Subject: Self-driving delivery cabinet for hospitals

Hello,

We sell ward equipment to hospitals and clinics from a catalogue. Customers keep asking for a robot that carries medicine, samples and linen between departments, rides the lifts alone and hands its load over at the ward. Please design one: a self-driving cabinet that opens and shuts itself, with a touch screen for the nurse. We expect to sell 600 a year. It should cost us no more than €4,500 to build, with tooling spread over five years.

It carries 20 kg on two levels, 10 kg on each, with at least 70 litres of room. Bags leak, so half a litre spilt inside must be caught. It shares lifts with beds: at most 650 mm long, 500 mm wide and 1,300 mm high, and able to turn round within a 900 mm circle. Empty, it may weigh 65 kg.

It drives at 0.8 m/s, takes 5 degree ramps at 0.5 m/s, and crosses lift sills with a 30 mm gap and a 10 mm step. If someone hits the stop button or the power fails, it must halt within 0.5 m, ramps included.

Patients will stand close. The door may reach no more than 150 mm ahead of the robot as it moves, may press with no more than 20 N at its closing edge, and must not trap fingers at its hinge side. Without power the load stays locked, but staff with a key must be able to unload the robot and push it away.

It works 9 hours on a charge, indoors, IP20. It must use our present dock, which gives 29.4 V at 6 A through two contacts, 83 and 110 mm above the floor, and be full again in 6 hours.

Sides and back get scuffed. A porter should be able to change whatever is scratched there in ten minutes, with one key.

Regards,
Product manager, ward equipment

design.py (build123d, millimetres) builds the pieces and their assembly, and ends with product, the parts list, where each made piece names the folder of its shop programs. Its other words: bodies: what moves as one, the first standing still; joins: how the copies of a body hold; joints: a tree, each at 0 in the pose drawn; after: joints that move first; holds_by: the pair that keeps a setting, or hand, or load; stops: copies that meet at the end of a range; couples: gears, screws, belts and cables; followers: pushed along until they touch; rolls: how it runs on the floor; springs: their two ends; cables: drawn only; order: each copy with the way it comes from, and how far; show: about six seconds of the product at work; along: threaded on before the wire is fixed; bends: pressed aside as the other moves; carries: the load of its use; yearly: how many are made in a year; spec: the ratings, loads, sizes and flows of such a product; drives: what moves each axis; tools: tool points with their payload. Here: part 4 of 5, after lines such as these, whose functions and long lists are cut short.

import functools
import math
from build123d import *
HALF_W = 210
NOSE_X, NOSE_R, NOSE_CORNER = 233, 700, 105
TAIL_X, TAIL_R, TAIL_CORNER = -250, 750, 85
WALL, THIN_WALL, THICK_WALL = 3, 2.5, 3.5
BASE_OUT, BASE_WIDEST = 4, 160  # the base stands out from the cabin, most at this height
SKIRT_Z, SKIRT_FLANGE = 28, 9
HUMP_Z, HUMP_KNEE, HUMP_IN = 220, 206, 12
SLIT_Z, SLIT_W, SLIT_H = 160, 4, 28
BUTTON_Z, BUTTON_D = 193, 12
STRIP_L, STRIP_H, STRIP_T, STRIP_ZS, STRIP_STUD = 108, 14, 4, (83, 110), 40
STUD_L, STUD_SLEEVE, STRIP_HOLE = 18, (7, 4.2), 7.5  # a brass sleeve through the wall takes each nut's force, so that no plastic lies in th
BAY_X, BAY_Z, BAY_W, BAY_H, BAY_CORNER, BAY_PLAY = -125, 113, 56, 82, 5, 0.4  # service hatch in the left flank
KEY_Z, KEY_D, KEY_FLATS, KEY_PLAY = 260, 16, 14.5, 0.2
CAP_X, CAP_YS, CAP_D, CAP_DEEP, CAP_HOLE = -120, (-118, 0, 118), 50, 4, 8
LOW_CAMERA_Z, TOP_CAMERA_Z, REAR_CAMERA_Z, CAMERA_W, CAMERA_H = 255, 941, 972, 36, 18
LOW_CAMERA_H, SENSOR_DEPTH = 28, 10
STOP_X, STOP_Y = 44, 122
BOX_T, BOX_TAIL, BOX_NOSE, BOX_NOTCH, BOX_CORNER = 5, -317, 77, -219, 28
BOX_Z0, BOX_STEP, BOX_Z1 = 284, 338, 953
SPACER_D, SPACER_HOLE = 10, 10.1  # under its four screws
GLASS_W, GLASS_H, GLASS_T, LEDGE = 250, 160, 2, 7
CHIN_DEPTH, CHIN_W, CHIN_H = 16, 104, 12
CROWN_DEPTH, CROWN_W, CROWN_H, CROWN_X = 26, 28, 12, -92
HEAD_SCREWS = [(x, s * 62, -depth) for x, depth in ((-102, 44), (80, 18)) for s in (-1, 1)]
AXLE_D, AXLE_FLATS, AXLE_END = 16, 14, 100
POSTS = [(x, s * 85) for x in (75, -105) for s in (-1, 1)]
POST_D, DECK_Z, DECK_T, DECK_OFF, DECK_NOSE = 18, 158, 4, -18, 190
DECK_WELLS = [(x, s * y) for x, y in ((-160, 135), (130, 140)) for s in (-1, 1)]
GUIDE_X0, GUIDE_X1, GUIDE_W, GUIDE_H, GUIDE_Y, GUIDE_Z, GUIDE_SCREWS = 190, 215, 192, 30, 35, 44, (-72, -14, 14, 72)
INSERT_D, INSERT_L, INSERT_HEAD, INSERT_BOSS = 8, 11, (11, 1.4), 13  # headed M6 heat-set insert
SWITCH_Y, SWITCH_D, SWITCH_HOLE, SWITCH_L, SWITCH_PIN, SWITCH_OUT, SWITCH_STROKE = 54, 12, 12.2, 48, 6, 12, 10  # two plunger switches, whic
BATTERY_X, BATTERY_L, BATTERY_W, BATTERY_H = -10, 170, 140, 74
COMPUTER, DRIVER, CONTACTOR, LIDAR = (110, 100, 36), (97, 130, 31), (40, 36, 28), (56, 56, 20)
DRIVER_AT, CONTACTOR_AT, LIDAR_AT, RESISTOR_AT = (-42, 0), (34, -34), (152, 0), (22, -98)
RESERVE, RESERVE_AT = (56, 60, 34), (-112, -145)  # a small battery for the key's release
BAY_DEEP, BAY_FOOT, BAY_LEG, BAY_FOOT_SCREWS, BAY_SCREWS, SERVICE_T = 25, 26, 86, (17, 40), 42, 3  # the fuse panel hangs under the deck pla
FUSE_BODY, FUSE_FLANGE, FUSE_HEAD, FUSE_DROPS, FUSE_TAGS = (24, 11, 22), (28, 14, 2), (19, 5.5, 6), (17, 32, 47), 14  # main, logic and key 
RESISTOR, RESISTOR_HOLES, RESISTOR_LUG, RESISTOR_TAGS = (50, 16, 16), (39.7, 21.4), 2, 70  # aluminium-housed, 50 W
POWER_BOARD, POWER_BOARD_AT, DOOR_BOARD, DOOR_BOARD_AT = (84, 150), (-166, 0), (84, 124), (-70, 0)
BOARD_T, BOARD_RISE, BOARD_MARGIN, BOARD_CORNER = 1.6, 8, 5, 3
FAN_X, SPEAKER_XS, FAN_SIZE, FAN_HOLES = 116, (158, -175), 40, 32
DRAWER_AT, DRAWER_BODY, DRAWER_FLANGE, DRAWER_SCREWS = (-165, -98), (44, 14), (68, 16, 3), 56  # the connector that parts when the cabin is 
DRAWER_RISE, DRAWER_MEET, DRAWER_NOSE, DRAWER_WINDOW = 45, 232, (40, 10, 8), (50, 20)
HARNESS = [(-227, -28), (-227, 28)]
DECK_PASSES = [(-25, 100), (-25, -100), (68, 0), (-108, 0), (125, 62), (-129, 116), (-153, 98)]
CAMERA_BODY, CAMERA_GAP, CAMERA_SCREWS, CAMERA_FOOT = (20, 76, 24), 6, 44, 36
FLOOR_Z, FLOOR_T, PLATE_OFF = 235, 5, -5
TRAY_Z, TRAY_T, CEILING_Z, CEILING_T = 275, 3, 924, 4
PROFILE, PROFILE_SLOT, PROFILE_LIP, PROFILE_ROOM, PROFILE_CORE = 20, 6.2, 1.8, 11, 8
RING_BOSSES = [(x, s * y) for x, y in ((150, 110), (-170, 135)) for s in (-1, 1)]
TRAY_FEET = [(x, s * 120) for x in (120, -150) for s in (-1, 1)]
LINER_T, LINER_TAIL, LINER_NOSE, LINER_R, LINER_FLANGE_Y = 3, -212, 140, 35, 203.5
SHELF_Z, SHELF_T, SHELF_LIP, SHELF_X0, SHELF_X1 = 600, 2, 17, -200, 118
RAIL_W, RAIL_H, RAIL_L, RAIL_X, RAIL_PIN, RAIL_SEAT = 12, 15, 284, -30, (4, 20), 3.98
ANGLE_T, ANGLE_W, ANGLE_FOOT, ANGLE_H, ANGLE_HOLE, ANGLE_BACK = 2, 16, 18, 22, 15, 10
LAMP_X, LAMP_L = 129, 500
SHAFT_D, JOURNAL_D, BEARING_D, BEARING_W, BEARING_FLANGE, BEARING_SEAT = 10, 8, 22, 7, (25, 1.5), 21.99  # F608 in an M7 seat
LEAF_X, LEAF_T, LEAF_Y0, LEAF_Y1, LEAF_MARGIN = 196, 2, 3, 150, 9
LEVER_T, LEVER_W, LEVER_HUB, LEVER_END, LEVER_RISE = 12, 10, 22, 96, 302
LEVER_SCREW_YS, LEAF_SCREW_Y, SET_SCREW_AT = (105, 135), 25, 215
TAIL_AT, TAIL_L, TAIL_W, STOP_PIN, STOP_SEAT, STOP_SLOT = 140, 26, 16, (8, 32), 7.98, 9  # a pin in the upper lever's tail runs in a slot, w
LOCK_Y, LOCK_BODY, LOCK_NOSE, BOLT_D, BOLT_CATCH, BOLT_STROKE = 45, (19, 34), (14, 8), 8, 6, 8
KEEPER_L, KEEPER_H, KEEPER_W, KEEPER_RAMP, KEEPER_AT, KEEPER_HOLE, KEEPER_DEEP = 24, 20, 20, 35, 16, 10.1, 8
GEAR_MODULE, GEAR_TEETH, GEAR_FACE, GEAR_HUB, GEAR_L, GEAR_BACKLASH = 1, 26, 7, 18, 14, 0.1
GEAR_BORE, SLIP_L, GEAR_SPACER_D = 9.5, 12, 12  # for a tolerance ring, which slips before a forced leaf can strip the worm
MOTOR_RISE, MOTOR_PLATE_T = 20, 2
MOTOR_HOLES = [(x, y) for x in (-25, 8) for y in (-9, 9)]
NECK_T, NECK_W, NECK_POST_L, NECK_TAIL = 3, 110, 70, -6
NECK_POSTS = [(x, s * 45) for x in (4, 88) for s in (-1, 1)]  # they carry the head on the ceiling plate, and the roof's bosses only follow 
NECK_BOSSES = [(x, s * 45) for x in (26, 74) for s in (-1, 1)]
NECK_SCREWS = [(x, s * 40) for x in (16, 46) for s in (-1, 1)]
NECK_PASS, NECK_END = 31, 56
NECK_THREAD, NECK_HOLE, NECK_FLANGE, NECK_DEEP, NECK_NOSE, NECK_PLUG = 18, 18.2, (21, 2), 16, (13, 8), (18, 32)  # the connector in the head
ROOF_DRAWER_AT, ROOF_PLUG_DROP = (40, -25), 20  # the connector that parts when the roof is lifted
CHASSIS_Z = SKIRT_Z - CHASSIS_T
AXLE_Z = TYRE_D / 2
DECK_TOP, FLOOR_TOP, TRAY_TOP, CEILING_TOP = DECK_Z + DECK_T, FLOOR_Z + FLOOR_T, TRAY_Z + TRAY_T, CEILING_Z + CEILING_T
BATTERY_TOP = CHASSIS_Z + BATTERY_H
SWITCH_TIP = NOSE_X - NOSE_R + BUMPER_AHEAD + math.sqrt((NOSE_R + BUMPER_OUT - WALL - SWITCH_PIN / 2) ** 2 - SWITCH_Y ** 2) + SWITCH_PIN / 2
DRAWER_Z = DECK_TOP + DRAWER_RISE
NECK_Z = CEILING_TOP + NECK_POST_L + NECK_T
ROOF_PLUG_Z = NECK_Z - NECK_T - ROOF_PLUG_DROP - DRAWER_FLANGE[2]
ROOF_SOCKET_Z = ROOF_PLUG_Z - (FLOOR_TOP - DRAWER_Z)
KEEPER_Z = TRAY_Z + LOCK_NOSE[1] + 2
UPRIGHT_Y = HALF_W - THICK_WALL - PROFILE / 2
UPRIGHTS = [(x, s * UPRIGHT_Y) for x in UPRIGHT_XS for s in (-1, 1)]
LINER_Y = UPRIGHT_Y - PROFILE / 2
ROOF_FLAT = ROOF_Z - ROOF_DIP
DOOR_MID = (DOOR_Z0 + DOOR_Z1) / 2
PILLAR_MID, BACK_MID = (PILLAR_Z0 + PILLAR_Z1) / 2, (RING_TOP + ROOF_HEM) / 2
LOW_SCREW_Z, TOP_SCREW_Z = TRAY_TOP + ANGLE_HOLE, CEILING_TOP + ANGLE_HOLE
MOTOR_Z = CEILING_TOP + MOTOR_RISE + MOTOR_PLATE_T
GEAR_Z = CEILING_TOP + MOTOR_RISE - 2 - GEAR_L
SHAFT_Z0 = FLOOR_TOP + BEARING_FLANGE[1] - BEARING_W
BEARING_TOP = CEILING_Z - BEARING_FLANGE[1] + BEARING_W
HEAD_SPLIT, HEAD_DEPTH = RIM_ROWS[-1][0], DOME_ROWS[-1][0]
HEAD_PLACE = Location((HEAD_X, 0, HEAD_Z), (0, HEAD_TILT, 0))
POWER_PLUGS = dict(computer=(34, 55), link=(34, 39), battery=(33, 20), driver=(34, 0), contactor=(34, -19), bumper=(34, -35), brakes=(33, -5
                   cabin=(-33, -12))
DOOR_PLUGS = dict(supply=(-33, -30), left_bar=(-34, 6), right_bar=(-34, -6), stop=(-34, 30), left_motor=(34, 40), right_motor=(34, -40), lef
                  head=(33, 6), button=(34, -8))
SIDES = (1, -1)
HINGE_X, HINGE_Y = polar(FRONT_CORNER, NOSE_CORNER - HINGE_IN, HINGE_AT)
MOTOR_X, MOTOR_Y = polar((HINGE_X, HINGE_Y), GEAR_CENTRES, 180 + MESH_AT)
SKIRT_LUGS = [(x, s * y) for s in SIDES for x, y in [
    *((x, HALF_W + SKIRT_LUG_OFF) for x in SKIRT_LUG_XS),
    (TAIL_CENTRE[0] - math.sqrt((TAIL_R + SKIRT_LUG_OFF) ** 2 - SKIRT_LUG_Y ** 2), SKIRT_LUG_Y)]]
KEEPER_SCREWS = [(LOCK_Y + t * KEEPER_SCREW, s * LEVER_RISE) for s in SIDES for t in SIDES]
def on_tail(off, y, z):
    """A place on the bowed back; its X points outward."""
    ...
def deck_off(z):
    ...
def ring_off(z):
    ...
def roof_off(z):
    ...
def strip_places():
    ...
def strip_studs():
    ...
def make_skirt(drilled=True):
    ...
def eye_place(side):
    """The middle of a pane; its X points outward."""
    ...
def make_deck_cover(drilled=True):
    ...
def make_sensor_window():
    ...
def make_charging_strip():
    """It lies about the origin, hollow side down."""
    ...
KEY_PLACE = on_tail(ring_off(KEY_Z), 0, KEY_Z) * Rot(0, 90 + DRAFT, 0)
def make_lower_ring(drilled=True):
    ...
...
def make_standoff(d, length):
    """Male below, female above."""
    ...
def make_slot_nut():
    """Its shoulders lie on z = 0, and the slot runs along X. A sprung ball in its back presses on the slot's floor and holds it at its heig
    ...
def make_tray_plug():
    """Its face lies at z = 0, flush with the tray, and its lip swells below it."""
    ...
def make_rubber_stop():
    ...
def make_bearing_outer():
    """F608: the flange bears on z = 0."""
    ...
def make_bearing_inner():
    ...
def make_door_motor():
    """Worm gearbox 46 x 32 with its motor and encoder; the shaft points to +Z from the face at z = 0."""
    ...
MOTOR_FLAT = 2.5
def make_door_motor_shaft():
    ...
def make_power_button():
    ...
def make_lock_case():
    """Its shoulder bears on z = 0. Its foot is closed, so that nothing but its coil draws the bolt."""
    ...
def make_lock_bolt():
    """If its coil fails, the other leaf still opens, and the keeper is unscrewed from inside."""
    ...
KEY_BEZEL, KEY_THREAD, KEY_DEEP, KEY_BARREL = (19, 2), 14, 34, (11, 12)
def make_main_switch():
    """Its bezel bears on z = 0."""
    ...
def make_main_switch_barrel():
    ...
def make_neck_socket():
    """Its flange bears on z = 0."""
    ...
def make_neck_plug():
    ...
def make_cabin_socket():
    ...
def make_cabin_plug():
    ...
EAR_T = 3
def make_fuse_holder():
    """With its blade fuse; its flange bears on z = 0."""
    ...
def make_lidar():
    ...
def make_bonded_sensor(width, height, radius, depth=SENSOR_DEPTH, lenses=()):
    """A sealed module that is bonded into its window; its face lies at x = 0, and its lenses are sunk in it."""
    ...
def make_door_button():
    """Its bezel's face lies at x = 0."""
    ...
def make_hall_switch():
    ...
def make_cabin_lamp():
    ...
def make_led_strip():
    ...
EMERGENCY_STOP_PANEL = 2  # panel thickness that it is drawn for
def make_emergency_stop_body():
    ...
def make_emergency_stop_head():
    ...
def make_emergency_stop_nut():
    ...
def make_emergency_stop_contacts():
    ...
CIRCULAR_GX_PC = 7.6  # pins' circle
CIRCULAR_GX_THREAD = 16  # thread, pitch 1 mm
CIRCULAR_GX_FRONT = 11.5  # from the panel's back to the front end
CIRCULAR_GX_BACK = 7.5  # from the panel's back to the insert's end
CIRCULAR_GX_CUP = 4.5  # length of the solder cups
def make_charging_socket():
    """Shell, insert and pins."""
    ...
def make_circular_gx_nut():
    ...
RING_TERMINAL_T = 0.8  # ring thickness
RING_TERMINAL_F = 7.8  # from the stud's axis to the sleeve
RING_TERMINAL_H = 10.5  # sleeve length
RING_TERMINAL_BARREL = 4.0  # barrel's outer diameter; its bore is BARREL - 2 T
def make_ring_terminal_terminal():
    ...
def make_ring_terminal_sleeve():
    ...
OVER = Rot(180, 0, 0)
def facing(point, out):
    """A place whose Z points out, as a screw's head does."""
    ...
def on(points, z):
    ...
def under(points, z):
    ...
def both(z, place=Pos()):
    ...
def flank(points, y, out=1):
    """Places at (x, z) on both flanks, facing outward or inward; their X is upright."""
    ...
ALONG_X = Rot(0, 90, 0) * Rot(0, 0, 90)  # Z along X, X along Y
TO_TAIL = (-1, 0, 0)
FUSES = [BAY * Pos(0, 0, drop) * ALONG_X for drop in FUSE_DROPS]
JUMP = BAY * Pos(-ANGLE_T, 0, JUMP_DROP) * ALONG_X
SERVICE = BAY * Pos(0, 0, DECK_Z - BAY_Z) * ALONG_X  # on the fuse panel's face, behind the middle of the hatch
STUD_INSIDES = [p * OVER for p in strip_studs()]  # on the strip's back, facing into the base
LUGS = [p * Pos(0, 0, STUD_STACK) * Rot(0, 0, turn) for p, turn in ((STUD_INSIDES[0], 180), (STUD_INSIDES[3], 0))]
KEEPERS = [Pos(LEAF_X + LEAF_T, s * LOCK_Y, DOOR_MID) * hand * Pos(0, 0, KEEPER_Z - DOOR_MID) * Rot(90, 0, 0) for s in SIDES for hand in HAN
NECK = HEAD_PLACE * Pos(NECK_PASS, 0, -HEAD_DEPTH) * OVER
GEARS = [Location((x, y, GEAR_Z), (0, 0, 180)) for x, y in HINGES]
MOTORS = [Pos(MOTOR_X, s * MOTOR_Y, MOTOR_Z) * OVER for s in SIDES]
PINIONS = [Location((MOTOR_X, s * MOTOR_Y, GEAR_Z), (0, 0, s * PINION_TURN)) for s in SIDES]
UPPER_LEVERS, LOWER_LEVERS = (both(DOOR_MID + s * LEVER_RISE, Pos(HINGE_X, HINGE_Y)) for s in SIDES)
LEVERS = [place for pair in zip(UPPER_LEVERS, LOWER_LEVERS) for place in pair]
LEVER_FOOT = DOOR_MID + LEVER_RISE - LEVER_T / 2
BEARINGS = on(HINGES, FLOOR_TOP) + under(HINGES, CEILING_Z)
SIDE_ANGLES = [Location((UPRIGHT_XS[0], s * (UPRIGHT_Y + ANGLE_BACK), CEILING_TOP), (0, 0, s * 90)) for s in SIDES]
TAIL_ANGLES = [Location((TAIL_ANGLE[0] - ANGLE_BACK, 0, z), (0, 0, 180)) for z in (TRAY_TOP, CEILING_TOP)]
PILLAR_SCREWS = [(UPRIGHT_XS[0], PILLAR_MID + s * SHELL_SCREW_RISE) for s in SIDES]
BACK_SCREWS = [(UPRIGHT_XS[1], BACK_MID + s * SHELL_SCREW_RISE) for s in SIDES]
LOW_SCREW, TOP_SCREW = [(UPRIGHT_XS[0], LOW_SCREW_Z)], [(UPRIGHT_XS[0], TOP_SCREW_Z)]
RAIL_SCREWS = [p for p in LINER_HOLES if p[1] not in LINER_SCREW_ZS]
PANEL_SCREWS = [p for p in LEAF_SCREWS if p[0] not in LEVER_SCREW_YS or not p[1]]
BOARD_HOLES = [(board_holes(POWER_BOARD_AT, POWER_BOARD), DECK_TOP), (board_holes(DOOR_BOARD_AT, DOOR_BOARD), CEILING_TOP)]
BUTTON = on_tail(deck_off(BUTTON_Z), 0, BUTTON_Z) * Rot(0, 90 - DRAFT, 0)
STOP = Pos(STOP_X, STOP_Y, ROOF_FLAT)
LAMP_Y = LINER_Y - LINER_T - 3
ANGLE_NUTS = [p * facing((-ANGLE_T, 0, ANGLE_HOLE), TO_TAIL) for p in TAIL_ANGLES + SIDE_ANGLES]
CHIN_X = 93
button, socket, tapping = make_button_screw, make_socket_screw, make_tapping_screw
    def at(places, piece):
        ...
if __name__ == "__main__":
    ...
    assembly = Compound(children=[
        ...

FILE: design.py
        *at(under(BAY_FEET, DECK_Z - ANGLE_T), button(4, 6)),  # Fuse panel screw
        FUSES[0] * make_fuse_holder(),  # Main fuse-1
        FUSES[1] * make_fuse_holder(),  # Logic fuse-1
        FUSES[2] * make_fuse_holder(),  # Key fuse-1
        JUMP * make_charging_socket(),  # Charging socket-1
        JUMP * make_circular_gx_nut(),  # Charging socket nut-1
        Pos(*LIDAR_AT, DECK_TOP) * make_lidar(),  # Lidar-1
        *at(on(DECK_BOXES, DECK_TOP + EAR_T), button(4, 8)),  # Unit screw
        *at(on(DRAWER_FEET, DECK_TOP), make_standoff(4, DRAWER_RISE)),  # Socket standoff
        Pos(*DRAWER_AT, DRAWER_Z) * make_cabin_socket(),  # Cabin socket-1
        Pos(*DRAWER_AT, FLOOR_TOP) * make_cabin_plug(),  # Cabin plug-1
        *at([p for z in (DRAWER_Z, FLOOR_TOP) for p in on(DRAWER_FEET, z + DRAWER_FLANGE[2])], button(4, 8)),  # Connector screw
        *at(on(ROOF_DRAWER_FEET, CEILING_TOP), make_standoff(4, ROOF_SOCKET_Z - CEILING_TOP)),  # Roof socket standoff
        Pos(*ROOF_DRAWER_AT, ROOF_SOCKET_Z) * make_cabin_socket(),  # Roof socket-1
        *at(under(ROOF_DRAWER_FEET, NECK_Z - NECK_T), make_standoff(4, ROOF_PLUG_DROP)),  # Roof plug standoff
        Pos(*ROOF_DRAWER_AT, ROOF_PLUG_Z) * make_cabin_plug(),  # Roof plug-1
        *at(on(ROOF_DRAWER_FEET, ROOF_SOCKET_Z + DRAWER_FLANGE[2]) + under(ROOF_DRAWER_FEET, ROOF_PLUG_Z), button(4, 8)),  # Connector screw
        *at([p for holes, z in BOARD_HOLES for p in on(holes, z)], make_standoff(3, BOARD_RISE)),  # Board standoff
        Pos(*POWER_BOARD_AT, DECK_TOP + BOARD_RISE) * make_power_board(),  # Power board-1
        Pos(*DOOR_BOARD_AT, CEILING_TOP + BOARD_RISE) * make_door_board(),  # Door board-1
        *at([p for holes, z in BOARD_HOLES for p in on(holes, z + BOARD_RISE + BOARD_T)], button(3, 6)),  # Board screw
        Pos() * make_skirt(),  # Skirt-1
        *at(strip_places(), make_charging_strip()),  # Charging strip
        *at([p * Pos(0, 0, STRIP_T) * OVER for p in strip_studs()], make_pin(4, 0, STUD_L)),  # Strip stud
        *at(STUD_INSIDES, sleeve(*STUD_SLEEVE, WALL)),  # Strip sleeve
        *at([p * Pos(0, 0, WALL) for p in STUD_INSIDES], sleeve(*WASHERS[4])),  # Strip washer
        *at([p * Pos(0, 0, WALL + WASHERS[4][2]) for p in STUD_INSIDES] + [p * Pos(0, 0, RING_TERMINAL_T + LOCK_WASHER[2]) for p in LUGS], make_nut(*STRIP_NUT)),  # Strip nut
        *at(LUGS, make_ring_terminal_terminal()),  # Strip lug
        *at(LUGS, make_ring_terminal_sleeve()),  # Strip lug sleeve
        *at([p * Pos(0, 0, RING_TERMINAL_T) for p in LUGS], sleeve(*LOCK_WASHER)),  # Strip lock washer
        *at(under(SKIRT_LUGS, CHASSIS_Z), tapping(3.9, 16)),  # Skirt screw
        *at([SERVICE * p for p in on(SERVICE_HOLES, 0)], make_standoff(4, BAY_DEEP)),  # Service standoff
        SERVICE * Pos(0, 0, BAY_DEEP) * make_service_hatch(),  # Service hatch-1
        *at([SERVICE * p for p in on(SERVICE_HOLES, BAY_DEEP + SERVICE_T - 0.1)], make_countersunk_screw(4, 8)),  # Service screw
        Pos() * make_deck_cover(),  # Deck cover-1
        *at([eye_place(s) * Rot(0, 0, 90 - 90 * s) * Pos(-WALL / 2, 0, 0) * ALONG_X for s in SIDES], make_sensor_window()),  # Sensor window
        Pos(NOSE_X + deck_off(SLIT_Z) - 0.2, 0, SLIT_Z) * make_bonded_sensor(SLIT_W, SLIT_H, SLIT_W),  # Line laser-1
        BUTTON * make_power_button(),  # Power button-1
        BUTTON * Pos(0, 0, -WALL - 0.04) * OVER * make_nut(BUTTON_D, 14, 2.5),  # Power button nut-1
        *at(on(DECK_WELLS, DECK_TOP + THIN_WALL), button(4, 8)),  # Deck screw
        *at(on(POSTS, DECK_TOP), make_riser()),  # Riser
        Pos(0, 0, FLOOR_Z) * make_floor_plate(),  # Floor plate-1
        *at(on(POSTS, FLOOR_TOP), sleeve(*CABIN_WASHER)),  # Cabin washer
        *at(on(POSTS, FLOOR_TOP + CABIN_WASHER[2]), socket(6, 90)),  # Cabin screw
        *at(BEARINGS, make_bearing_outer()),  # Door bearing outer
        *at(BEARINGS, make_bearing_inner()),  # Door bearing inner
        *at(on(UPRIGHTS, FLOOR_TOP), make_upright()),  # Upright
        *at(under(UPRIGHTS, FLOOR_Z) + on(UPRIGHTS[:2], CEILING_TOP + ANGLE_T) + on(UPRIGHTS[2:], CEILING_TOP), button(5, 16)),  # Upright screw
        Pos() * make_lower_ring(),  # Lower ring-1
        *at(on(RING_BOSSES, FLOOR_TOP), tapping(3.9, 13)),  # Ring screw
        Pos(NOSE_X + ring_off(LOW_CAMERA_Z), 0, LOW_CAMERA_Z) * make_bonded_sensor(CAMERA_W, LOW_CAMERA_H, 4, lenses=(-8, 8)),  # Low camera-1
        KEY_PLACE * make_main_switch(),  # Main switch-1
        KEY_PLACE * make_main_switch_barrel(),  # Main switch barrel-1
        KEY_PLACE * Pos(0, 0, -THIN_WALL - 0.08) * OVER * make_nut(KEY_D, 19, 3),  # Main switch nut-1
        *at(on(TRAY_FEET, FLOOR_TOP), make_standoff(4, TRAY_Z - FLOOR_TOP)),  # Tray standoff
        Pos(0, 0, TRAY_Z) * make_cabin_tray(),  # Cabin tray-1
        *at(on(TRAY_FEET, TRAY_TOP - 0.1), make_countersunk_screw(4, 8)),  # Tray screw
        *at(on(POSTS, TRAY_TOP), make_tray_plug()),  # Tray plug
        Pos(0, 0, TRAY_TOP) * make_drip_pan(),  # Drip pan-1
        Pos(0, 0, TRAY_TOP) * make_right_drip_pan(),  # Right drip pan-1
        *at(on(DOOR_STOPS, TRAY_TOP) + under(DOOR_STOPS, CEILING_Z) + [Pos(GUIDE_X, 0, SKIRT_Z) * Pos(p) * ALONG_X for p in GUIDE_CUSHIONS], make_rubber_stop()),  # Rubber stop
        *at(on(LOCKS, TRAY_Z), make_lock_case()),  # Lock case
        *at(on(LOCKS, TRAY_Z), make_lock_bolt()),  # Lock bolt
        *at(on(LOCKS, TRAY_TOP), make_nut(LOCK_NOSE[0], 17, 3)),  # Lock nut
        *at(TAIL_ANGLES + SIDE_ANGLES, make_shell_angle()),  # Shell angle
        *at([p * Pos(-ANGLE_BACK, 0, ANGLE_T) for p in TAIL_ANGLES], button(5, 8)),  # Angle screw
        *at(flank(PILLAR_SCREWS + BACK_SCREWS + LOW_SCREW, UPRIGHT_Y + PROFILE / 2 - PROFILE_LIP) + flank(LINER_HOLES, LINER_Y + PROFILE_LIP, -1), make_slot_nut()),  # Slot nut
        Pos(0, 0, LINER_MID) * make_liner(),  # Liner-1
        *at(flank([p for p in LINER_HOLES if p not in RAIL_SCREWS], LINER_Y - LINER_T, -1), button(4, 8)),  # Liner screw
        *at(both(SHELF_Z - RAIL_H / 2, Pos(RAIL_X, RAIL_Y)), make_shelf_rail()),  # Shelf rail
        *at(flank(RAIL_SCREWS, RAIL_Y - RAIL_W / 2, -1), button(4, 20)),  # Rail screw
        *at(on(RAIL_PINS, SHELF_Z - RAIL_H), make_dowel(*RAIL_PIN)),  # Shelf pin
        Pos(0, 0, SHELF_Z) * make_shelf(),  # Shelf-1
        *at(both(LINER_MID, Pos(LAMP_X, LAMP_Y)), make_cabin_lamp()),  # Cabin lamp
        *at(both(DOOR_MID), make_door_skin()),  # Door skin
        *at(both(DOOR_MID, Pos(LEAF_X, 0, 0) * ALONG_X), make_door_panel()),  # Door panel
        *at([hand * facing((LEAF_X, y, z), TO_TAIL) for hand in both(DOOR_MID) for y, z in PANEL_SCREWS], tapping(3.9, 13)),  # Panel screw
        *at(KEEPERS, make_keeper()),  # Keeper
        *at([hand * facing((LEAF_X, y, z), TO_TAIL) for hand in both(DOOR_MID) for y, z in KEEPER_SCREWS], button(4, 10)),  # Keeper screw
        *at(UPPER_LEVERS, make_upper_lever()),  # Upper lever
        *at(LOWER_LEVERS, make_lower_lever()),  # Lower lever
        *at(on([(HINGE_X + PIN_AT[0], s * (HINGE_Y + PIN_AT[1])) for s in SIDES], LEVER_FOOT), make_dowel(*STOP_PIN)),  # Stop pin
        *at([p * facing((LEAF_X - LEVER_W - HINGE_X, y - HINGE_Y, 0), TO_TAIL) for p in LEVERS for y in LEVER_SCREW_YS], tapping(3.9, 25)),  # Lever screw
        *at([p * facing(SET_SCREW_WAY * (SHAFT_FLATS[0][1] + 6), SET_SCREW_WAY) for p in LEVERS], make_set_screw(5, 6)),  # Lever set screw
        *at(under(LOCKS, 2 * DOOR_MID - KEEPER_Z), make_pin(10, 0, KEEPER_DEEP)),  # Door magnet
        *at([Location((HINGE_X, s * HINGE_Y, SHAFT_Z0), (0, 0, s * (SET_SCREW_AT - 180))) for s in SIDES], make_door_shaft()),  # Door shaft
        Pos(0, 0, CEILING_Z) * make_ceiling_plate(),  # Ceiling plate-1
        *at(under(LOCKS, CEILING_Z), make_hall_switch()),  # Hall switch
        *at(under(HALL_SCREWS, CEILING_Z - 6), button(3, 10)),  # Hall screw
        *at(GEARS, make_door_gear()),  # Door gear
        *at(on(HINGES, BEARING_TOP), sleeve(GEAR_SPACER_D, JOURNAL_D + 0.2, GEAR_Z - BEARING_TOP)),  # Gear spacer
        *at(on(HINGES, GEAR_Z + (GEAR_L - SLIP_L) / 2), make_tolerance_ring()),  # Tolerance ring
        *at(on(MOTOR_POSTS, CEILING_TOP), make_standoff(4, MOTOR_RISE)),  # Motor standoff
        *at(both(MOTOR_Z - MOTOR_PLATE_T / 2, Pos(MOTOR_X, MOTOR_Y, -MOTOR_PLATE_T / 2)), make_motor_plate()),  # Motor plate
        *at(on(MOTOR_POSTS, MOTOR_Z), button(4, 8)),  # Motor plate screw
        *at(MOTORS, make_door_motor()),  # Door motor
        *at([p * Pos(0, 0, MOTOR_Z - GEAR_Z) * OVER for p in PINIONS], make_door_motor_shaft()),  # Door motor shaft
        *at([p * Pos(x, y, MOTOR_PLATE_T) for p in MOTORS for x, y in MOTOR_HOLES], button(3, 6)),  # Motor screw
        *at(PINIONS, make_door_pinion()),  # Door pinion
        *at([p * facing((MOTOR_FLAT + 4, 0, SET_SCREW_Z), (1, 0, 0)) for p in PINIONS], make_set_screw(3, 4)),  # Pinion set screw
        *at(both(PILLAR_MID), make_pillar()),  # Pillar
        *at(flank(JAMB_SCREWS, LINER_Y - LINER_T, -1), tapping(3.9, 16)),  # Jamb screw
        *at(both(BACK_MID), make_back_shell()),  # Back shell
        *at(flank(PILLAR_SCREWS + BACK_SCREWS, HALF_W - 0.1), make_countersunk_screw(4, 8)),  # Shell screw
        *at([facing((TAIL_X, 0, LOW_SCREW_Z), TO_TAIL), facing((TAIL_X - roof_off(TOP_SCREW_Z), 0, TOP_SCREW_Z), TO_TAIL)], button(4, 8)),  # Tail screw
        Pos() * make_roof(),  # Roof-1
        Pos(0, 0, BAR_MID) * make_light_bar(),  # Light bar-1
        Pos(0, 0, BAR_MID) * make_right_light_bar(),  # Right light bar-1
        *at(both(BAR_MID), make_led_strip()),  # LED strip
        *at(on([(CAP_X, y) for y in CAP_YS], ROOF_FLAT - CAP_DEEP), make_pin(CAP_D, 0, CAP_DEEP + 1)),  # Antenna
        *at([Pos(NOSE_X + roof_off(TOP_CAMERA_Z), 0, TOP_CAMERA_Z), on_tail(roof_off(REAR_CAMERA_Z), 0, REAR_CAMERA_Z)], make_bonded_sensor(CAMERA_W, CAMERA_H, CAMERA_H, lenses=(0,))),  # Roof camera
        READER_PLACE * make_door_button(),  # Door button-1
        STOP * make_emergency_stop_body(),  # Stop button-1
        STOP * make_emergency_stop_head(),  # Stop button head-1
        STOP * Pos(0, 0, EMERGENCY_STOP_PANEL - THIN_WALL) * make_emergency_stop_nut(),  # Stop button nut-1
        STOP * make_emergency_stop_contacts(),  # Stop button contacts-1
        HEAD_PLACE * make_head_rim(),  # Head rim-1
        HEAD_PLACE * make_display(),  # Display-1
        HEAD_PLACE * Pos(CHIN_X, 0, -CHIN_DEPTH) * make_bonded_sensor(CHIN_W, CHIN_H, CHIN_H, 18, (-30, 0, 30)),  # Chin camera-1
        HEAD_PLACE * make_crown_camera(),  # Crown camera-1
        HEAD_PLACE * make_head_back(),  # Head back-1
        *at([HEAD_PLACE * Pos(x, y, z - THIN_WALL) * OVER for x, y, z in HEAD_SCREWS], tapping(2.9, 9.5)),  # Head screw
        Pos() * make_neck_bracket(),  # Neck bracket-1
        NECK * make_neck_socket(),  # Neck socket-1
        NECK * Pos(0, 0, -THIN_WALL) * OVER * make_nut(NECK_THREAD, 22, 3),  # Neck socket nut-1
        NECK * make_neck_plug(),  # Neck plug-1
        *at(under(NECK_POSTS, NECK_Z - NECK_T), make_standoff(5, NECK_POST_L)),  # Neck post
        *at(under(NECK_POSTS, CEILING_Z), button(5, 12)),  # Neck post screw
        *at(under(NECK_BOSSES, NECK_Z - NECK_T) + [HEAD_PLACE * p for p in under(NECK_SCREWS, -HEAD_DEPTH - NECK_T)], tapping(3.9, 13)),  # Neck screw
        *at([Pos(0, y, 0) * Rot(90, 0, 0) for y in (HALF_W + BOX_T, -HALF_W)], make_side_panel()),  # Side panel
        Pos(BOX_TAIL, 0, (BOX_Z1 + BOX_STEP) / 2) * Rot(0, 90, 0) * make_back_panel(),  # Back panel-1
        *at([Pos(0, 0, z) for z in (BOX_STEP, BOX_Z1 - BOX_T)], make_end_panel()),  # End panel

        *at(flank(LOW_SCREW + TOP_SCREW, HALF_W - THICK_WALL), sleeve(SPACER_D, 4.3, THICK_WALL)),  # Enclosure spacer
        *at(flank(LOW_SCREW + TOP_SCREW, HALF_W + BOX_T), button(4, 14)),  # Enclosure screw
    ])


# ---------------------------------------------------------------- the product

def made(name, material, finish, **more):
    return {name: {"folder": name.lower().replace(" ", "_"), "material": material, "finish": finish, **more}}


def unit(bought, material, finish, grams, **more):
    return {"bought": bought, "material": material, "finish": finish, "grams": grams, **more}


def thread(male, d, pitch, start, end):
    return {"male": male, "d": d, "pitch": pitch, "from": list(start), "to": list(end)}


def standoff(d, pitch, length, grams):
    return unit(f"male-female hexagon standoff M{d} x {length} + 6, brass", "brass", "nickel", grams,
                threads=[thread(True, d, pitch, (0, 0, 0), (0, 0, -6)), thread(False, d, pitch, (0, 0, length), (0, 0, length - 1.75 * d))])


def names(piece, first, last=None):
    return [f"{piece}-{k}" for k in (range(first, last + 1) if last else range(1, first + 1))]


def put(copies, way=None, travel=None):
    step = {"put": [copies] if isinstance(copies, str) else copies}
    return {**step, "from": list(way), "travel": travel} if way else step


def group(name, steps, way, travel):
    return [{"group": name, "steps": steps}, put("@" + name, way, travel)]


def shell_angle(k):
    return group(f"angle {k}", [put(f"Shell angle-{k}"), put(f"Small clinch nut-{k}", ANGLE_NUTS[k - 1].z_axis.direction, 6)], UP, 12)


def cable(d, finish, *corners, start="frame"):
    """A lead along straight runs, with bends of 3.2 diameters where they meet."""
    points = [Vector(p) for p in corners]
    ways = [(b - a).normalized() for a, b in zip(points, points[1:])]
    through = [(points[0], ways[0])]
    for corner, before, after in zip(points[1:], ways, ways[1:]):
        back = 3.2 * d * math.tan(math.radians(before.get_angle(after)) / 2)
        through += [(corner - before * back, before), (corner + after * back, after)]
    through.append((points[-1], ways[-1]))
    through = [p for p, q in zip(through, through[1:]) if (p[0] - q[0]).length > 1] + through[-1:]
    return {"d": d, "finish": finish, "through": [["frame" if k else start, [round(v, 1) for v in p], [round(v, 3) for v in w]] for k, (p, w) in enumerate(through)]}


def washer(d, grams):
    outside, _, thick = WASHERS[d]
    return unit(f"large washer ISO7093 M{d}, {outside} x {thick}, zinc steel", "mild steel", "zinc steel", grams)


def power_plug(name, z=DECK_TOP + BOARD_RISE + BOARD_T):
    return POWER_BOARD_AT[0] + POWER_PLUGS[name][0], POWER_BOARD_AT[1] + POWER_PLUGS[name][1], z


def door_plug(name, z=CEILING_TOP + BOARD_RISE + BOARD_T):
    return DOOR_BOARD_AT[0] + DOOR_PLUGS[name][0], DOOR_BOARD_AT[1] + DOOR_PLUGS[name][1], z


def onto(plug, name, z, aside=0):
    """The last two corners of a lead that comes down on a socket, or on a pin beside its middle."""
    return [Vector(p) + Vector(0, aside, 0) for p in (plug(name, z), plug(name))]


UP, DOWN, FRONT, REAR, LEFT, RIGHT = (0, 0, 1), (0, 0, -1), (1, 0, 0), (-1, 0, 0), (0, 1, 0), (0, -1, 0)
HAND = (("left", 1, 1), ("right", 2, -1))  # name, copy, side
WHITE, GREY, BLACK, DARK, BLUE = "#f1f0ee plastic", "#7b7f7e plastic", "#09090b plastic", "#3b434b plastic", "#1a22f0 plastic"
LIGHT_BARS = ("Light bar-1", "Right light bar-1")
SHEET, BAR, STEEL, PLATE = "aluminium 5052-H32", "aluminium 6061-T6", "steel DC01", "mild steel S235"
HUB_MOTOR = "6.5 inch brushless hub servo motor 24 V 6 A, 6 N m, 18 N m peak, 160 rpm, encoder 4096, IP65, with spring-applied brake 5 N m, 24 V 10 W"
CASTOR = "swivel castor, top plate 60 x 60, 65 x 20 polyurethane, 50 kg"
DOOR_MOTOR = "worm gear motor 24 V 10 rpm, 1 N m, 46 x 32, shaft 6 mm, with Hall encoder"
BUMPER_SWITCH = "plunger switch M12 x 1, normally closed, opens after 0.8 mm, stroke 10, 3 N, 24 V 0.1 A"
CHARGING_SOCKET = "GX aviation connector, 16 mm panel socket, 2 pins, 125 V, 7 A"
RING_TERMINAL = "crimp ring terminal M4, blue, 1.5-2.5 mm2"
NECK_CONNECTOR = "keyed push-pull connector M18 x 1, panel socket and cable plug, 3 coaxial and 16 signal contacts, 2 A"
STOP_BUTTON = "emergency stop button 16 mm, 30 mm head, twist release, 2 NC"
POWER_BUTTON = "panel push button 12 mm, momentary, blue ring light 5 V"
MAIN_SWITCH = "key switch 16 mm, three positions, two poles, 5 A"
LOCK = "tubular solenoid bolt 24 V 4 W, held out by its spring and drawn while powered, with a contact that closes when the bolt is fully out, 19 x 34, nose M14 x 1, bolt 8, stroke 8"
FLANGED_BEARING = "flanged ball bearing F608-2RS 8 x 22 x 7"
STANDARD = {
    "ISO7380 M3x6": ["Speaker screw", "Camera screw", "Board screw", "Motor screw", "Resistor screw"], "ISO7380 M3x10": ["Hall screw"], "ISO7380 M3x14": ["Fan screw"], "ISO7380 M4x6": ["Camera bracket screw", "Fuse panel screw"],
    "ISO7380 M4x8": ["Computer screw", "Unit screw", "Connector screw", "Deck screw", "Liner screw", "Motor plate screw"], "ISO7380 M4x10": ["Backing screw", "Keeper screw"], "ISO7380 M4x12": ["Rod screw"],
    "ISO7380 M4x20": ["Rail screw"], "ISO7380 M5x8": ["Strap screw", "Hatch screw", "Angle screw"], "ISO7380 M5x12": ["Castor screw", "Guide screw", "Neck post screw"],
    "ISO7380 M5x16": ["Upright screw"], "ISO7380 M6x16": ["Fork screw", "Post screw"], "ISO4762 M6x40": ["Clamp screw"], "ISO4762 M6x75": ["Bracket screw"], "ISO4762 M6x90": ["Cabin screw"],
    "ISO10642 M4x8": ["Shell screw", "Tray screw"], "ISO4026 M3x4": ["Pinion set screw"], "ISO4026 M5x6": ["Lever set screw"], "ISO4032 M4": ["Strip nut"],
    "TAPPING 2.9x9.5": ["Head screw"], "TAPPING 3.9x13": ["Ring screw", "Panel screw", "Neck screw"], "TAPPING 3.9x16": ["Skirt screw", "Jamb screw"], "TAPPING 3.9x25": ["Lever screw"],
    "STUD M4x18": ["Strip stud"], "DIN6799 8": ["Pin clip"], "MAGNET 10x8": ["Door magnet"],
    "CLINCH M4": ["Small clinch nut"], "CLINCH M5": ["Large clinch nut"], "ISO2338 4x12": ["Dowel"], "ISO2338 4x20": ["Shelf pin"]}
ARM_UP, ARM_DOWN = 8, -8.2  # 12 mm each way at the wheel
KEY_TURN = 45  # from on, one way to off and the other to release
RED, SLEEVE, LEAD = "red rubber", "black rubber", "grey rubber"
LOFT = HUMP_Z - 10  # where leads cross under the deck cover
COMPUTER_X0, COMPUTER_X1 = BATTERY_X - COMPUTER[0] / 2, BATTERY_X + COMPUTER[0] / 2
DRIVER_TOP, CONTACTOR_TOP = (DECK_TOP + size[2] for size in (DRIVER, CONTACTOR))
ATTIC = CEILING_TOP + 40  # where leads cross under the roof
XH_PITCH, VH_PITCH, MINI_FIT_PITCH = 2.5, 3.96, 5.5  # of the boards' sockets
RESISTOR_ENDS = [(RESISTOR_AT[0] + s * (RESISTOR_TAGS / 2 - 2), RESISTOR_AT[1]) for s in SIDES]
RESISTOR_TAG_Z = DECK_TOP + RESISTOR[2] / 2 + 1.5
DRIVER_X0 = DRIVER_AT[0] - DRIVER[0] / 2
SOCKET_LEAD, PLUG_LEAD = DRAWER_Z - 6, FLOOR_TOP + 9  # heights at which leads leave the connector between base and cabin


ROOF_SOCKET_LEAD, ROOF_PLUG_LEAD = ROOF_SOCKET_Z - 6, ROOF_PLUG_Z + 9  # and the one between cabin and roof
HEAVY_PASS, LIGHT_PASS = DECK_PASSES[-2:]  # over the fuse panel
SWITCH_BACK = SWITCH_TIP - SWITCH_OUT - SWITCH_L


def drawer_lead(dx, z, at=DRAWER_AT, out=22):
    """The first two corners of a lead that leaves the inner side of such a connector."""
    return [(at[0] + dx, at[1] + DRAWER_BODY[1] / 2 + dy, z) for dy in (0, out)]


def into_neck(dx, dy, back=14):
    """The last two corners of a lead that ends in the neck's plug, at one place in the bundle."""
    return [(NECK * Pos(dx, dy, NECK_PLUG[1] + d)).position for d in (back, 0)]


def in_head(*corners):
    return [(HEAD_PLACE * Pos(p)).position for p in corners]


def off_fuse(k, side, back, lift=0):
    """The first two corners of a lead that leaves the front or rear tag of a fuse holder."""
    return [(FUSES[k] * Pos(side * FUSE_TAGS / 2, 0, -FUSE_BODY[2] - d)).position + Vector(0, 0, lift) for d in (0, back)]


def through(hole, dx, dy, *heights):
    return [(hole[0] + dx, hole[1] + dy, z) for z in heights]


CABLES = [
    # Drive supply
    cable(4, RED, (-88, 46, BATTERY_TOP), (-88, 46, 141), (-88, 118, 141), *off_fuse(0, 1, 25)[::-1]),
    cable(4, RED, *off_fuse(0, -1, 20), *through(HEAVY_PASS, -3, 2, 141, LOFT), (-60, 108, LOFT), (42, -26, LOFT), (42, -26, CONTACTOR_TOP)),
    cable(4, RED, (42, -42, CONTACTOR_TOP), (42, -42, LOFT), (-2, -42, LOFT), (-2, -42, DRIVER_TOP)),
    cable(4, SLEEVE, (-81, 46, BATTERY_TOP), (-81, 46, 133), (-81, 110, 133), *through(HEAVY_PASS, 3, -2, 133, 184), (-70, 108, 184), (-70, DRIVER[1] / 2, 184)),
    *(cable(2.5, colour, (*end, RESISTOR_TAG_Z), (*end, 204), (-2, y, 204), (-2, y, DRIVER_TOP)) for colour, end, y in zip((RED, SLEEVE), RESISTOR_ENDS, (-51, -58))),
    *(lead for hand, _, s in HAND for lead in (
        cable(5, SLEEVE, (0, s * AXLE_END, AXLE_Z), (0, s * 81, AXLE_Z), (0, s * 81, 120), (-25, s * 100, 140), (-25, s * 100, 184), (-25, s * DRIVER[1] / 2, 184), start=f"{hand} arm"),
        cable(2, LEAD, (5, s * AXLE_END, AXLE_Z), (5, s * 81, AXLE_Z), (5, s * 81, 122), (-20, s * 100, 142), (-20, s * 100, 198), *onto(power_plug, "brakes", 198, s * 1.5), start=f"{hand} arm"))),
    # Logic supply, charging and the base's signals
    *(cable(3, RED, *off_fuse(k, 1, 13, -3), *off_fuse(k + 1, -1, 13)[::-1]) for k in (0, 1)),
    cable(3, RED, *off_fuse(1, 1, 34, 2), *through(LIGHT_PASS, 3, -3, 124, 200), *onto(power_plug, "battery", 200, -MINI_FIT_PITCH / 2)),
    cable(3, RED, *off_fuse(2, 1, 30), *through(LIGHT_PASS, 3, 3, 111, 213), (-162, -30, 213), *drawer_lead(3, SOCKET_LEAD)[::-1]),
    *(cable(2, colour, *((JUMP * Pos(s * CIRCULAR_GX_PC / 2, 0, -CIRCULAR_GX_BACK - CIRCULAR_GX_CUP - d)).position for d in (0, 24)), (BAY_X + 4 * s, 132, 104), *through(LIGHT_PASS, -3, -2 * s, 106, 192),
            *onto(power_plug, "jump", 192, -s * VH_PITCH)) for colour, s in ((RED, 1), (SLEEVE, -1))),
    cable(3, SLEEVE, (-2, 54, DRIVER_TOP), (-2, 54, 208), *onto(power_plug, "battery", 208, MINI_FIT_PITCH / 2)),
    cable(3, LEAD, (26, -26, CONTACTOR_TOP), (26, -26, 205), *onto(power_plug, "contactor", 205)),
    cable(3, LEAD, (DRIVER_X0, -20, 184), (-112, -14, 184), *onto(power_plug, "driver", 184)),
    cable(3, SLEEVE, (COMPUTER_X0, 4, 125), (-104, 4, 125), (-104, 4, 203), *onto(power_plug, "computer", 203)),
    cable(2, LEAD, (COMPUTER_X0, -2, 134), (-103, -2, 134), (-103, -2, 180), (DRIVER_X0, -2, 180)),
    cable(2, LEAD, (COMPUTER_X0, 10, 118), (-110, 5, 118), (-110, 5, 192), *onto(power_plug, "link", 192)),
    *(cable(3, colour, *((lug * Pos(RING_TERMINAL_F + RING_TERMINAL_H + d, 0, RING_TERMINAL_BARREL / 2)).position for d in (0, 12)), (-240, s * 10, 178), (-218, 12 - s * 4, 196),
            *onto(power_plug, "charge", 196, -s * VH_PITCH / 2)) for colour, s, lug in zip((SLEEVE, RED), (-1, 1), LUGS)),
    cable(2, LEAD, (BUTTON * Pos(0, 0, -20)).position, (-225, 0, BUTTON_Z), (-225, -90, BUTTON_Z), (-208, -90, 204), (-208, 20, 204), *onto(power_plug, "button", 204)),  # its loop lets the deck cover rise 200 mm
    cable(2, LEAD, (FAN_X, 0, SKIRT_Z + 10), (FAN_X, 0, 135), (73, 0, 148), (73, 0, 211), *onto(power_plug, "fan", 211)),
    *(cable(1.5, LEAD, (SWITCH_BACK, s * SWITCH_Y, GUIDE_Z), (108, s * SWITCH_Y, GUIDE_Z), (108, s * SWITCH_Y, 110), (63, s * 2, 135), (63, s * 2, 207), *onto(power_plug, "bumper", 207, s * XH_PITCH / 2)) for s in SIDES),
    cable(1.5, LEAD, *((SWITCH_BACK - dx, s * (SWITCH_Y - 3), z) for s, dx, z in ((1, 0, GUIDE_Z), (1, 9, GUIDE_Z), (1, 9, 68), (-1, 9, 68), (-1, 9, GUIDE_Z), (-1, 0, GUIDE_Z)))),
    *(cable(2, LEAD, (x, 0, SKIRT_Z + 18), (x, 0, 60), (x + way * 58, -30, 60), (x + way * 58, -30, 115), (end, -30, 115)) for x, way, end in zip(SPEAKER_XS, (-1, 1), (COMPUTER_X1, COMPUTER_X0))),
    cable(3, SLEEVE, (LIDAR_AT[0] - 17, LIDAR[1] / 2, 176), (125, 62, 176), (125, 62, 130), (80, 35, 130), (COMPUTER_X1, 35, 130)),
    *(cable(3, SLEEVE, (camera_place(s) * Pos(10, 0, -CAMERA_BODY[2] / 2)).position, (camera_place(s) * Pos(10, 0, -36)).position, (90, s * 22, 122), (COMPUTER_X1, s * 22, 122)) for s in SIDES),
    cable(2, LEAD, (NOSE_X + BASE_OUT - SENSOR_DEPTH - 0.2, 0, SLIT_Z), (216, 0, SLIT_Z), (216, 0, 74), (200, -50, 74), (200, -50, 128), (100, -12, 128), (COMPUTER_X1, -12, 128)),  # so does this loop
    # The base's side of the connector: supply with the stop circuit, key and locks, and data
    cable(6, SLEEVE, *drawer_lead(-12, SOCKET_LEAD), *onto(power_plug, "cabin", SOCKET_LEAD)),
    cable(4, LEAD, *drawer_lead(12, SOCKET_LEAD), (-112, -3, SOCKET_LEAD), (-112, -3, 128), (COMPUTER_X0, -10, 128)),
    cable(2, RED, (-128, -125, DECK_TOP + RESERVE[2]), (-128, -125, 206), (-147, -125, SOCKET_LEAD), (-147, DRAWER_AT[1] - DRAWER_BODY[1] / 2, SOCKET_LEAD)),  # from the reserve battery
    # The cabin's side. Two harnesses climb behind the liner
    cable(6, SLEEVE, *drawer_lead(-16, PLUG_LEAD), (*HARNESS[0], PLUG_LEAD), (*HARNESS[0], ATTIC), *onto(door_plug, "supply", ATTIC)),
    cable(4, LEAD, *drawer_lead(-8, PLUG_LEAD), (-180, -10, PLUG_LEAD), (*HARNESS[1], PLUG_LEAD), (*HARNESS[1], ATTIC + 12), (-30, 34, ATTIC + 12), (10, 30, ROOF_SOCKET_LEAD), *drawer_lead(17, ROOF_SOCKET_LEAD, ROOF_DRAWER_AT, 48)[::-1]),
    cable(3, RED, *drawer_lead(-1, PLUG_LEAD + 5), (-166, 0, KEY_Z), (KEY_PLACE * Pos(0, 0, -KEY_DEEP)).position),
    cable(2, LEAD, *drawer_lead(10, PLUG_LEAD), (-155, 0, LOW_CAMERA_Z), (NOSE_X - SENSOR_DEPTH, 0, LOW_CAMERA_Z)),
    *(cable(3, LEAD, *drawer_lead(dx, PLUG_LEAD + 5), (DRAWER_AT[0] + dx, y, 260), (x - LOCK_BODY[0] / 2, y, 260)) for dx, (x, y) in zip((5, 16), LOCKS)),
    # In the head. Its back is plugged in before it is screwed on, on a lead with 130 mm to spare
    cable(5, SLEEVE, *in_head((NECK_PASS, 0, NECK_DEEP - HEAD_DEPTH), (NECK_PASS, 0, -60), (NECK_PASS, 80, -60), (-25, 80, -45), (-25, 20, -45), (-25, 20, -GLASS_T - 20))),
    cable(2, LEAD, *in_head((CHIN_X - 18, 0, -CHIN_DEPTH), (40, 0, -CHIN_DEPTH))),
    cable(2, LEAD, *in_head((CROWN_X, 0, -CROWN_DEPTH + 2), (-40, 0, -CHIN_DEPTH))),
    # On the roof. These leads are tied to it and end in the neck's plug or in its own, so that it lifts off with none left behind
    *(cable(d, finish, *drawer_lead(dx, ROOF_PLUG_LEAD, ROOF_DRAWER_AT, 18 + y), (ROOF_DRAWER_AT[0] + dx + 4, y, 943), *into_neck(0, -y, 15)) for d, finish, dx, y in ((3, SLEEVE, 11, 4), (4, LEAD, 17, -1))),
    cable(2, LEAD, (NOSE_X - SENSOR_DEPTH - 1, 0, TOP_CAMERA_Z), (212, 0, TOP_CAMERA_Z), (203, 0, 932), (74, 0, 932), (74, 0, 946), *into_neck(5, 0, 9)),
    cable(2, LEAD, (TAIL_X + SENSOR_DEPTH + 1, 0, REAR_CAMERA_Z), (-200, 0, REAR_CAMERA_Z), (-150, 20, 986), (66, 20, 986), (70, 8, 950), *into_neck(-2, -5, 12)),
    *(cable(1.5, SLEEVE, (CAP_X, y, ROOF_FLAT - CAP_DEEP), (CAP_X, y, 993), (-30, 26 + y / 40, 993), (76, 26 + y / 40, 993), (76, y / 40, 957), *into_neck(-5, -y / 40, 9)) for y in CAP_YS),
    *(cable(1.5, RED, (STOP_X + i * 4.4, STOP_Y + j * 6.7, ROOF_FLAT - 34), (STOP_X + i * 4.4, STOP_Y + j * 6.7, ATTIC + 2 * pin), *drawer_lead(2 * pin - 2, ROOF_PLUG_LEAD - 3, ROOF_DRAWER_AT, 30)[::-1])
      for pin, (i, j) in enumerate(((-1, -1), (-1, 1), (1, -1), (1, 1)))),
    cable(2, LEAD, (READER_PLACE * Pos(-SENSOR_DEPTH, 0, 0)).position, (190, -115, 938), (100, -80, 940), (ROOF_DRAWER_AT[0] + 10, -70, ROOF_PLUG_LEAD), (ROOF_DRAWER_AT[0] + 10, ROOF_DRAWER_AT[1] - DRAWER_BODY[1] / 2, ROOF_PLUG_LEAD)),
    *(cable(2, LEAD, (BAR_FEED[0], s * (HALF_W + BAR_SEAT), BAR_FEED[1]), (BAR_FEED[0], s * 150, BAR_FEED[1]), (-20, 4 + s * 4, 989), *drawer_lead(-14 + s * 3, 989, ROOF_DRAWER_AT, 22 + s * 4)[::-1]) for s in SIDES),
    # On the ceiling plate
    *(cable(d, finish, *drawer_lead(dx, ROOF_SOCKET_LEAD, ROOF_DRAWER_AT, out), (-6, out - 18, ROOF_SOCKET_LEAD), (-14, out - 18, z), *onto(door_plug, use, z)) for d, finish, use, dx, out, z in (
        (2, LEAD, "button", -18, 10, 956), (2, LEAD, "right_bar", -12, 15, 966), (2, LEAD, "left_bar", -6, 20, 969), (3, SLEEVE, "head", 2, 26, 959), (3, RED, "stop", 10, 36, 972))),
    *(lead for hand, _, s in HAND for lead in (
        cable(3, SLEEVE, (MOTOR_X - 70.5, s * MOTOR_Y, MOTOR_Z + 12.5), (20, s * MOTOR_Y, MOTOR_Z + 12.5), *onto(door_plug, f"{hand}_motor", MOTOR_Z + 12.5)),
        cable(2, LEAD, (LAMP_X, s * LAMP_Y, LINER_MID + LAMP_L / 2), (LAMP_X, s * LAMP_Y, 900), (80, s * 153, 900), (80, s * 153, 952), *onto(door_plug, f"{hand}_side", 952)),
        cable(2, LEAD, (LOCKS[0][0] - 6, s * LOCK_Y, CEILING_Z - 3), (150, s * LOCK_Y, CEILING_Z - 3), (100, s * 130, 906), (80, s * 147, 906), (80, s * 147, 950), *onto(door_plug, f"{hand}_side", 950)))),
]

product = {
    "name": "Hospital delivery robot",
    "yearly": 600,
    "pieces": {
        **made("Skirt", "ABS", WHITE), **made("Deck cover", "ABS", GREY), **made("Bumper", "ABS", "#8a8e8c plastic"), **made("Lower ring", "ABS", WHITE), **made("Pillar", "ABS", WHITE),
        **made("Back shell", "ABS", "#1c1d21 plastic"), **made("Door skin", "ABS", WHITE), **made("Roof", "ABS", WHITE), **made("Head rim", "PC-ABS", WHITE), **made("Head back", "PC-ABS", DARK),
        **made("Light bar", "PC", BLUE), **made("Right light bar", "PC", BLUE), **made("Sensor window", "acrylic", BLACK), **made("Charging strip", "brass C260", "nickel"),
        **made("Side panel", "PC", BLACK), **made("Back panel", "PC", BLACK), **made("End panel", "PC", BLACK), **made("Liner", "ABS", "#dfe1e2 plastic"),
        **made("Drip pan", "ABS", "#dfe1e2 plastic"), **made("Castor bracket", BAR, "aluminium"), **made("Castor block", BAR, "aluminium"),
        **made("Chassis plate", PLATE, "black paint"), **made("Battery hatch", STEEL, "black paint"), **made("Bumper backing", PLATE, "zinc steel"),
        **made("Deck plate", SHEET, "aluminium"), **made("Floor plate", SHEET, "aluminium"), **made("Ceiling plate", SHEET, "aluminium"),
        **made("Cabin tray", SHEET, "light grey paint"), **made("Shelf", SHEET, "light grey paint"), **made("Door panel", SHEET, "light grey paint"),
        **made("Battery strap", STEEL, "zinc steel"), **made("Camera bracket", STEEL, "zinc steel"), **made("Shell angle", STEEL, "zinc steel"),
        **made("Neck bracket", STEEL, "zinc steel"), **made("Motor plate", STEEL, "zinc steel"),
        **made("Swing arm", BAR, "aluminium"), **made("Axle clamp", BAR, "aluminium"), **made("Pivot fork", BAR, "aluminium"), **made("Bumper guide", BAR, "aluminium"),
        **made("Upper lever", BAR, "aluminium"), **made("Lower lever", BAR, "aluminium"),
        **made("Base post", BAR, "aluminium"), **made("Shelf rail", BAR, "aluminium"), **made("Upright", "aluminium 6063-T6", "aluminium"),
        **made("Riser", "free-cutting steel 11SMnPb30", "zinc steel"), **made("Spring rod", "free-cutting steel 11SMnPb30", "zinc steel"),
        **made("Pivot pin", "stainless steel 303", "stainless steel"), **made("Door shaft", "stainless steel 303", "stainless steel"),
        **made("Door gear", "brass C360", "brass"), **made("Door pinion", "stainless steel 303", "stainless steel"),
        **made("Wheel spring", "spring steel", "blackened steel"), **made("Bumper spring", "spring steel", "blackened steel"),
        **made("Rubber buffer", "rubber", "black rubber"), **made("Battery pad", "foam", "black foam"), **made("Power board", "FR4", "green"), **made("Door board", "FR4", "green"),
        **made("Right drip pan", "ABS", "#dfe1e2 plastic"), **made("Keeper", BAR, "aluminium"), **made("Fuse panel", STEEL, "zinc steel"), **made("Service hatch", SHEET, "#f1f0ee paint"),
        **{name: {"bought": size} for size, pieces in STANDARD.items() for name in pieces},
        **{name: {"bought": size, "finish": finish} for name, size, finish in (
            ("Enclosure screw", "ISO7380 M4x14", "stainless steel"), ("Tail screw", "ISO7380 M4x8", "stainless steel"), ("Service screw", "ISO10642 M4x8", "#f1f0ee paint"))},
        "Hub stator": unit(HUB_MOTOR, "steel", "steel", 1900), "Hub brake": unit(HUB_MOTOR, "steel", "steel", 550),
        "Hub rotor": unit(HUB_MOTOR, "aluminium", "aluminium", 1300), "Tyre": unit(HUB_MOTOR, "rubber", "black rubber", 550),
        "Castor plate": unit(CASTOR, "zinc steel", "zinc steel", 86), "Castor fork": unit(CASTOR, "zinc steel", "zinc steel", 110), "Castor wheel": unit(CASTOR, "polyurethane", "dark grey plastic", 65),
        "Arm bush": unit("flanged plain bush 10 x 12 x 10, flange 18, plastic", "filled pa6 with solid lubricant", "dark grey plastic", 0.71),
        "Bumper rod": unit("shoulder screw 8 x 40, M6, ISO 7379, 12.9, with nylon locking patch", "alloy steel 12.9", "blackened steel", 23, threads=[thread(True, 6, 1, (0, 0, -2.6), (0, 0, -11))]),
        "Bumper switch": unit(BUMPER_SWITCH, "brass", "nickel", 24, threads=[thread(True, SWITCH_D, 1, (0, 0, -SWITCH_OUT), (0, 0, -SWITCH_OUT - SWITCH_L))]),
        "Bumper switch plunger": unit(BUMPER_SWITCH, "stainless steel", "stainless steel", 6),
        "Bumper switch nut": unit(BUMPER_SWITCH, "brass", "nickel", 1.2, threads=[thread(False, SWITCH_D, 1, (0, 0, 0), (0, 0, 2.5))]),
        "Cabin washer": unit("hardened thick washer DIN 6340 M6, 6.4 x 17 x 3", "hardened steel", "blackened steel", 4.6), "Spring pilot": washer(10, 12.2), "Strip washer": washer(4, 0.77),
        "Strip sleeve": unit("spacer ring 7 x 4.2 x 3, brass", "brass", "nickel", 0.63), "Strip lock washer": unit("spring lock washer M4, DIN 127 B, 4.1 x 7.6 x 0.9", "spring steel", "zinc steel", 0.2),
        "Strip lug": unit(RING_TERMINAL, "copper, tinned", "tin", 0.74), "Strip lug sleeve": unit(RING_TERMINAL, "pvc", "blue plastic", 0.09),
        "Tray plug": unit("flush blanking plug for a 20 mm hole in 3 mm sheet, silicone", "silicone", "grey rubber", 1.3),
        "Bumper insert": unit("headed heat-set insert M6 x 11 for an 8 mm hole, brass", "brass", "brass", 2.5, threads=[thread(False, 6, 1, (0, 0, 0), (0, 0, -INSERT_L))]),
        "Rubber stop": unit("rubber stop 15 x 20 with one M4 stud", "rubber", "black rubber", 7, threads=[thread(True, 4, 0.7, (0, 0, 0), (0, 0, -6))]),
        "Enclosure spacer": unit("spacer ring 10 x 4.3 x 3.5, polyamide", "pa6", "black plastic", 0.3),
        "Cable bush": unit("snap-in cable bush for a 22 mm hole, 18 mm bore", "pa6", "black plastic", 1.4),
        "Gear spacer": unit("spacer ring 12 x 8.2 x 2.5, steel", "steel", "zinc steel", 1.2),
        "Stop pin": unit("hardened dowel pin 8 m6 x 32, steel, ISO 8734", "hardened steel", "steel", 12.5),
        "Tolerance ring": unit("tolerance ring 8 x 9.5 x 12, stainless spring strip, slips at 2.5 N m", "stainless steel 301", "stainless steel", 0.5),
        "Lock case": unit(LOCK, "zinc steel", "zinc steel", 58, threads=[thread(True, LOCK_NOSE[0], 1, (0, 0, 0), (0, 0, LOCK_NOSE[1]))]), "Lock bolt": unit(LOCK, "stainless steel", "stainless steel", 27),
        "Lock nut": unit(LOCK, "brass", "nickel", 2.5, threads=[thread(False, LOCK_NOSE[0], 1, (0, 0, 0), (0, 0, 3))]),
        "Slot nut": unit("T-slot nut with spring ball for profile, slot 6, M4, steel", "mild steel", "zinc steel", 4, threads=[thread(False, 4, 0.7, (0, 0, 0.9), (0, 0, -3.5))]),
        "Board standoff": standoff(3, 0.5, BOARD_RISE, 1.7), "Tray standoff": standoff(4, 0.7, TRAY_Z - FLOOR_TOP, 12), "Motor standoff": standoff(4, 0.7, MOTOR_RISE, 7),
        "Backing standoff": standoff(4, 0.7, GUIDE_H, 10), "Socket standoff": standoff(4, 0.7, DRAWER_RISE, 16), "Service standoff": standoff(4, 0.7, BAY_DEEP, 8.6),
        "Neck post": standoff(5, 0.8, NECK_POST_L, 32), "Roof socket standoff": standoff(4, 0.7, ROOF_SOCKET_Z - CEILING_TOP, 4.8), "Roof plug standoff": standoff(4, 0.7, ROOF_PLUG_DROP, 7),
        "Roof socket": unit("floating drawer connector socket, 24 ways, 3 A", "pbt", "black plastic", 30), "Roof plug": unit("drawer connector plug, 24 ways, 3 A", "pbt", "black plastic", 28),
        "Neck socket": unit(NECK_CONNECTOR, "brass", "nickel", 22, threads=[thread(True, NECK_THREAD, 1, (0, 0, 0), (0, 0, -NECK_DEEP))]), "Neck plug": unit(NECK_CONNECTOR, "brass", "nickel", 40),
        "Neck socket nut": unit(NECK_CONNECTOR, "brass", "nickel", 4, threads=[thread(False, NECK_THREAD, 1, (0, 0, 0), (0, 0, 3))]),
        "Cabin socket": unit("floating drawer connector socket, 24 ways, 5 A", "pbt", "black plastic", 30), "Cabin plug": unit("drawer connector plug, 24 ways, 5 A", "pbt", "black plastic", 28),
        "Door bearing outer": unit(FLANGED_BEARING, "steel", "steel", 9), "Door bearing inner": unit(FLANGED_BEARING, "steel", "steel", 4),
        "Door motor": unit(DOOR_MOTOR, "zinc alloy", "zinc alloy", 155, threads=[thread(False, 3, 0.5, (x, y, 0), (x, y, -5)) for x, y in MOTOR_HOLES]),
        "Door motor shaft": unit(DOOR_MOTOR, "steel", "steel", 8.6),
        "Battery": unit("lithium battery pack 25.9 V 25.6 Ah, 663 Wh, 56 cells of 3.2 Ah, hard case, with protection board, thermistor, plug and pull strap", "abs", "blue plastic", 3950),
        "Reserve battery": unit("lithium battery pack 25.9 V 0.8 Ah, 2 A, hard case with two ears, with protection board and plug", "abs", "blue plastic", 200),
        "Computer": unit("fanless navigation computer 12 V 20 W with inertial unit, CAN, RS-485 and Ethernet", "aluminium", "black paint", 650),
        "Motor driver": unit("dual hub servo driver 24 V, 2 x 15 A, 30 A peak, CAN, with logic supply, enable, quick stop and brake chopper", "aluminium", "black paint", 430),
        "Contactor": unit("DC contactor 50 A, normally open, with mirror contact, coil 24 V 2 W", "pa6", "black plastic", 110),
        "Brake resistor": unit("aluminium-housed resistor 5 ohm, 50 W", "aluminium", "aluminium", 29),
        **{f"{use} fuse": unit(f"blade fuse {amps} A 32 V in its snap-in panel holder, for a 24 x 11 hole", "pa6", "black plastic", 12) for use, amps in (("Main", 40), ("Logic", 10), ("Key", 5))},
        "Charging socket": unit(CHARGING_SOCKET, "zinc alloy, nickel plated", "nickel", 11.7, threads=[thread(True, CIRCULAR_GX_THREAD, 1, (0, 0, 0), (0, 0, CIRCULAR_GX_FRONT))]),
        "Charging socket nut": unit(CHARGING_SOCKET, "brass, nickel plated", "nickel", 1.4, threads=[thread(False, CIRCULAR_GX_THREAD, 1, (0, 0, 2), (0, 0, 4))]),
        "Lidar": unit("scanning lidar 12 V 2 W, 270 degrees, 20 m", "pc", "black plastic", 190),
        "Depth camera": unit("stereo depth camera USB 5 V 2 W", "aluminium", "black paint", 65, threads=[thread(False, 3, 0.5, *((x, s * CAMERA_SCREWS / 2, CAMERA_SCREW_RISE) for x in (0, 6))) for s in SIDES]),
        "Low camera": unit("sealed time-of-flight camera module USB 5 V 1 W", "pc", BLACK, 14), "Roof camera": unit("sealed camera module USB 5 V 0.5 W", "pc", BLACK, 8),
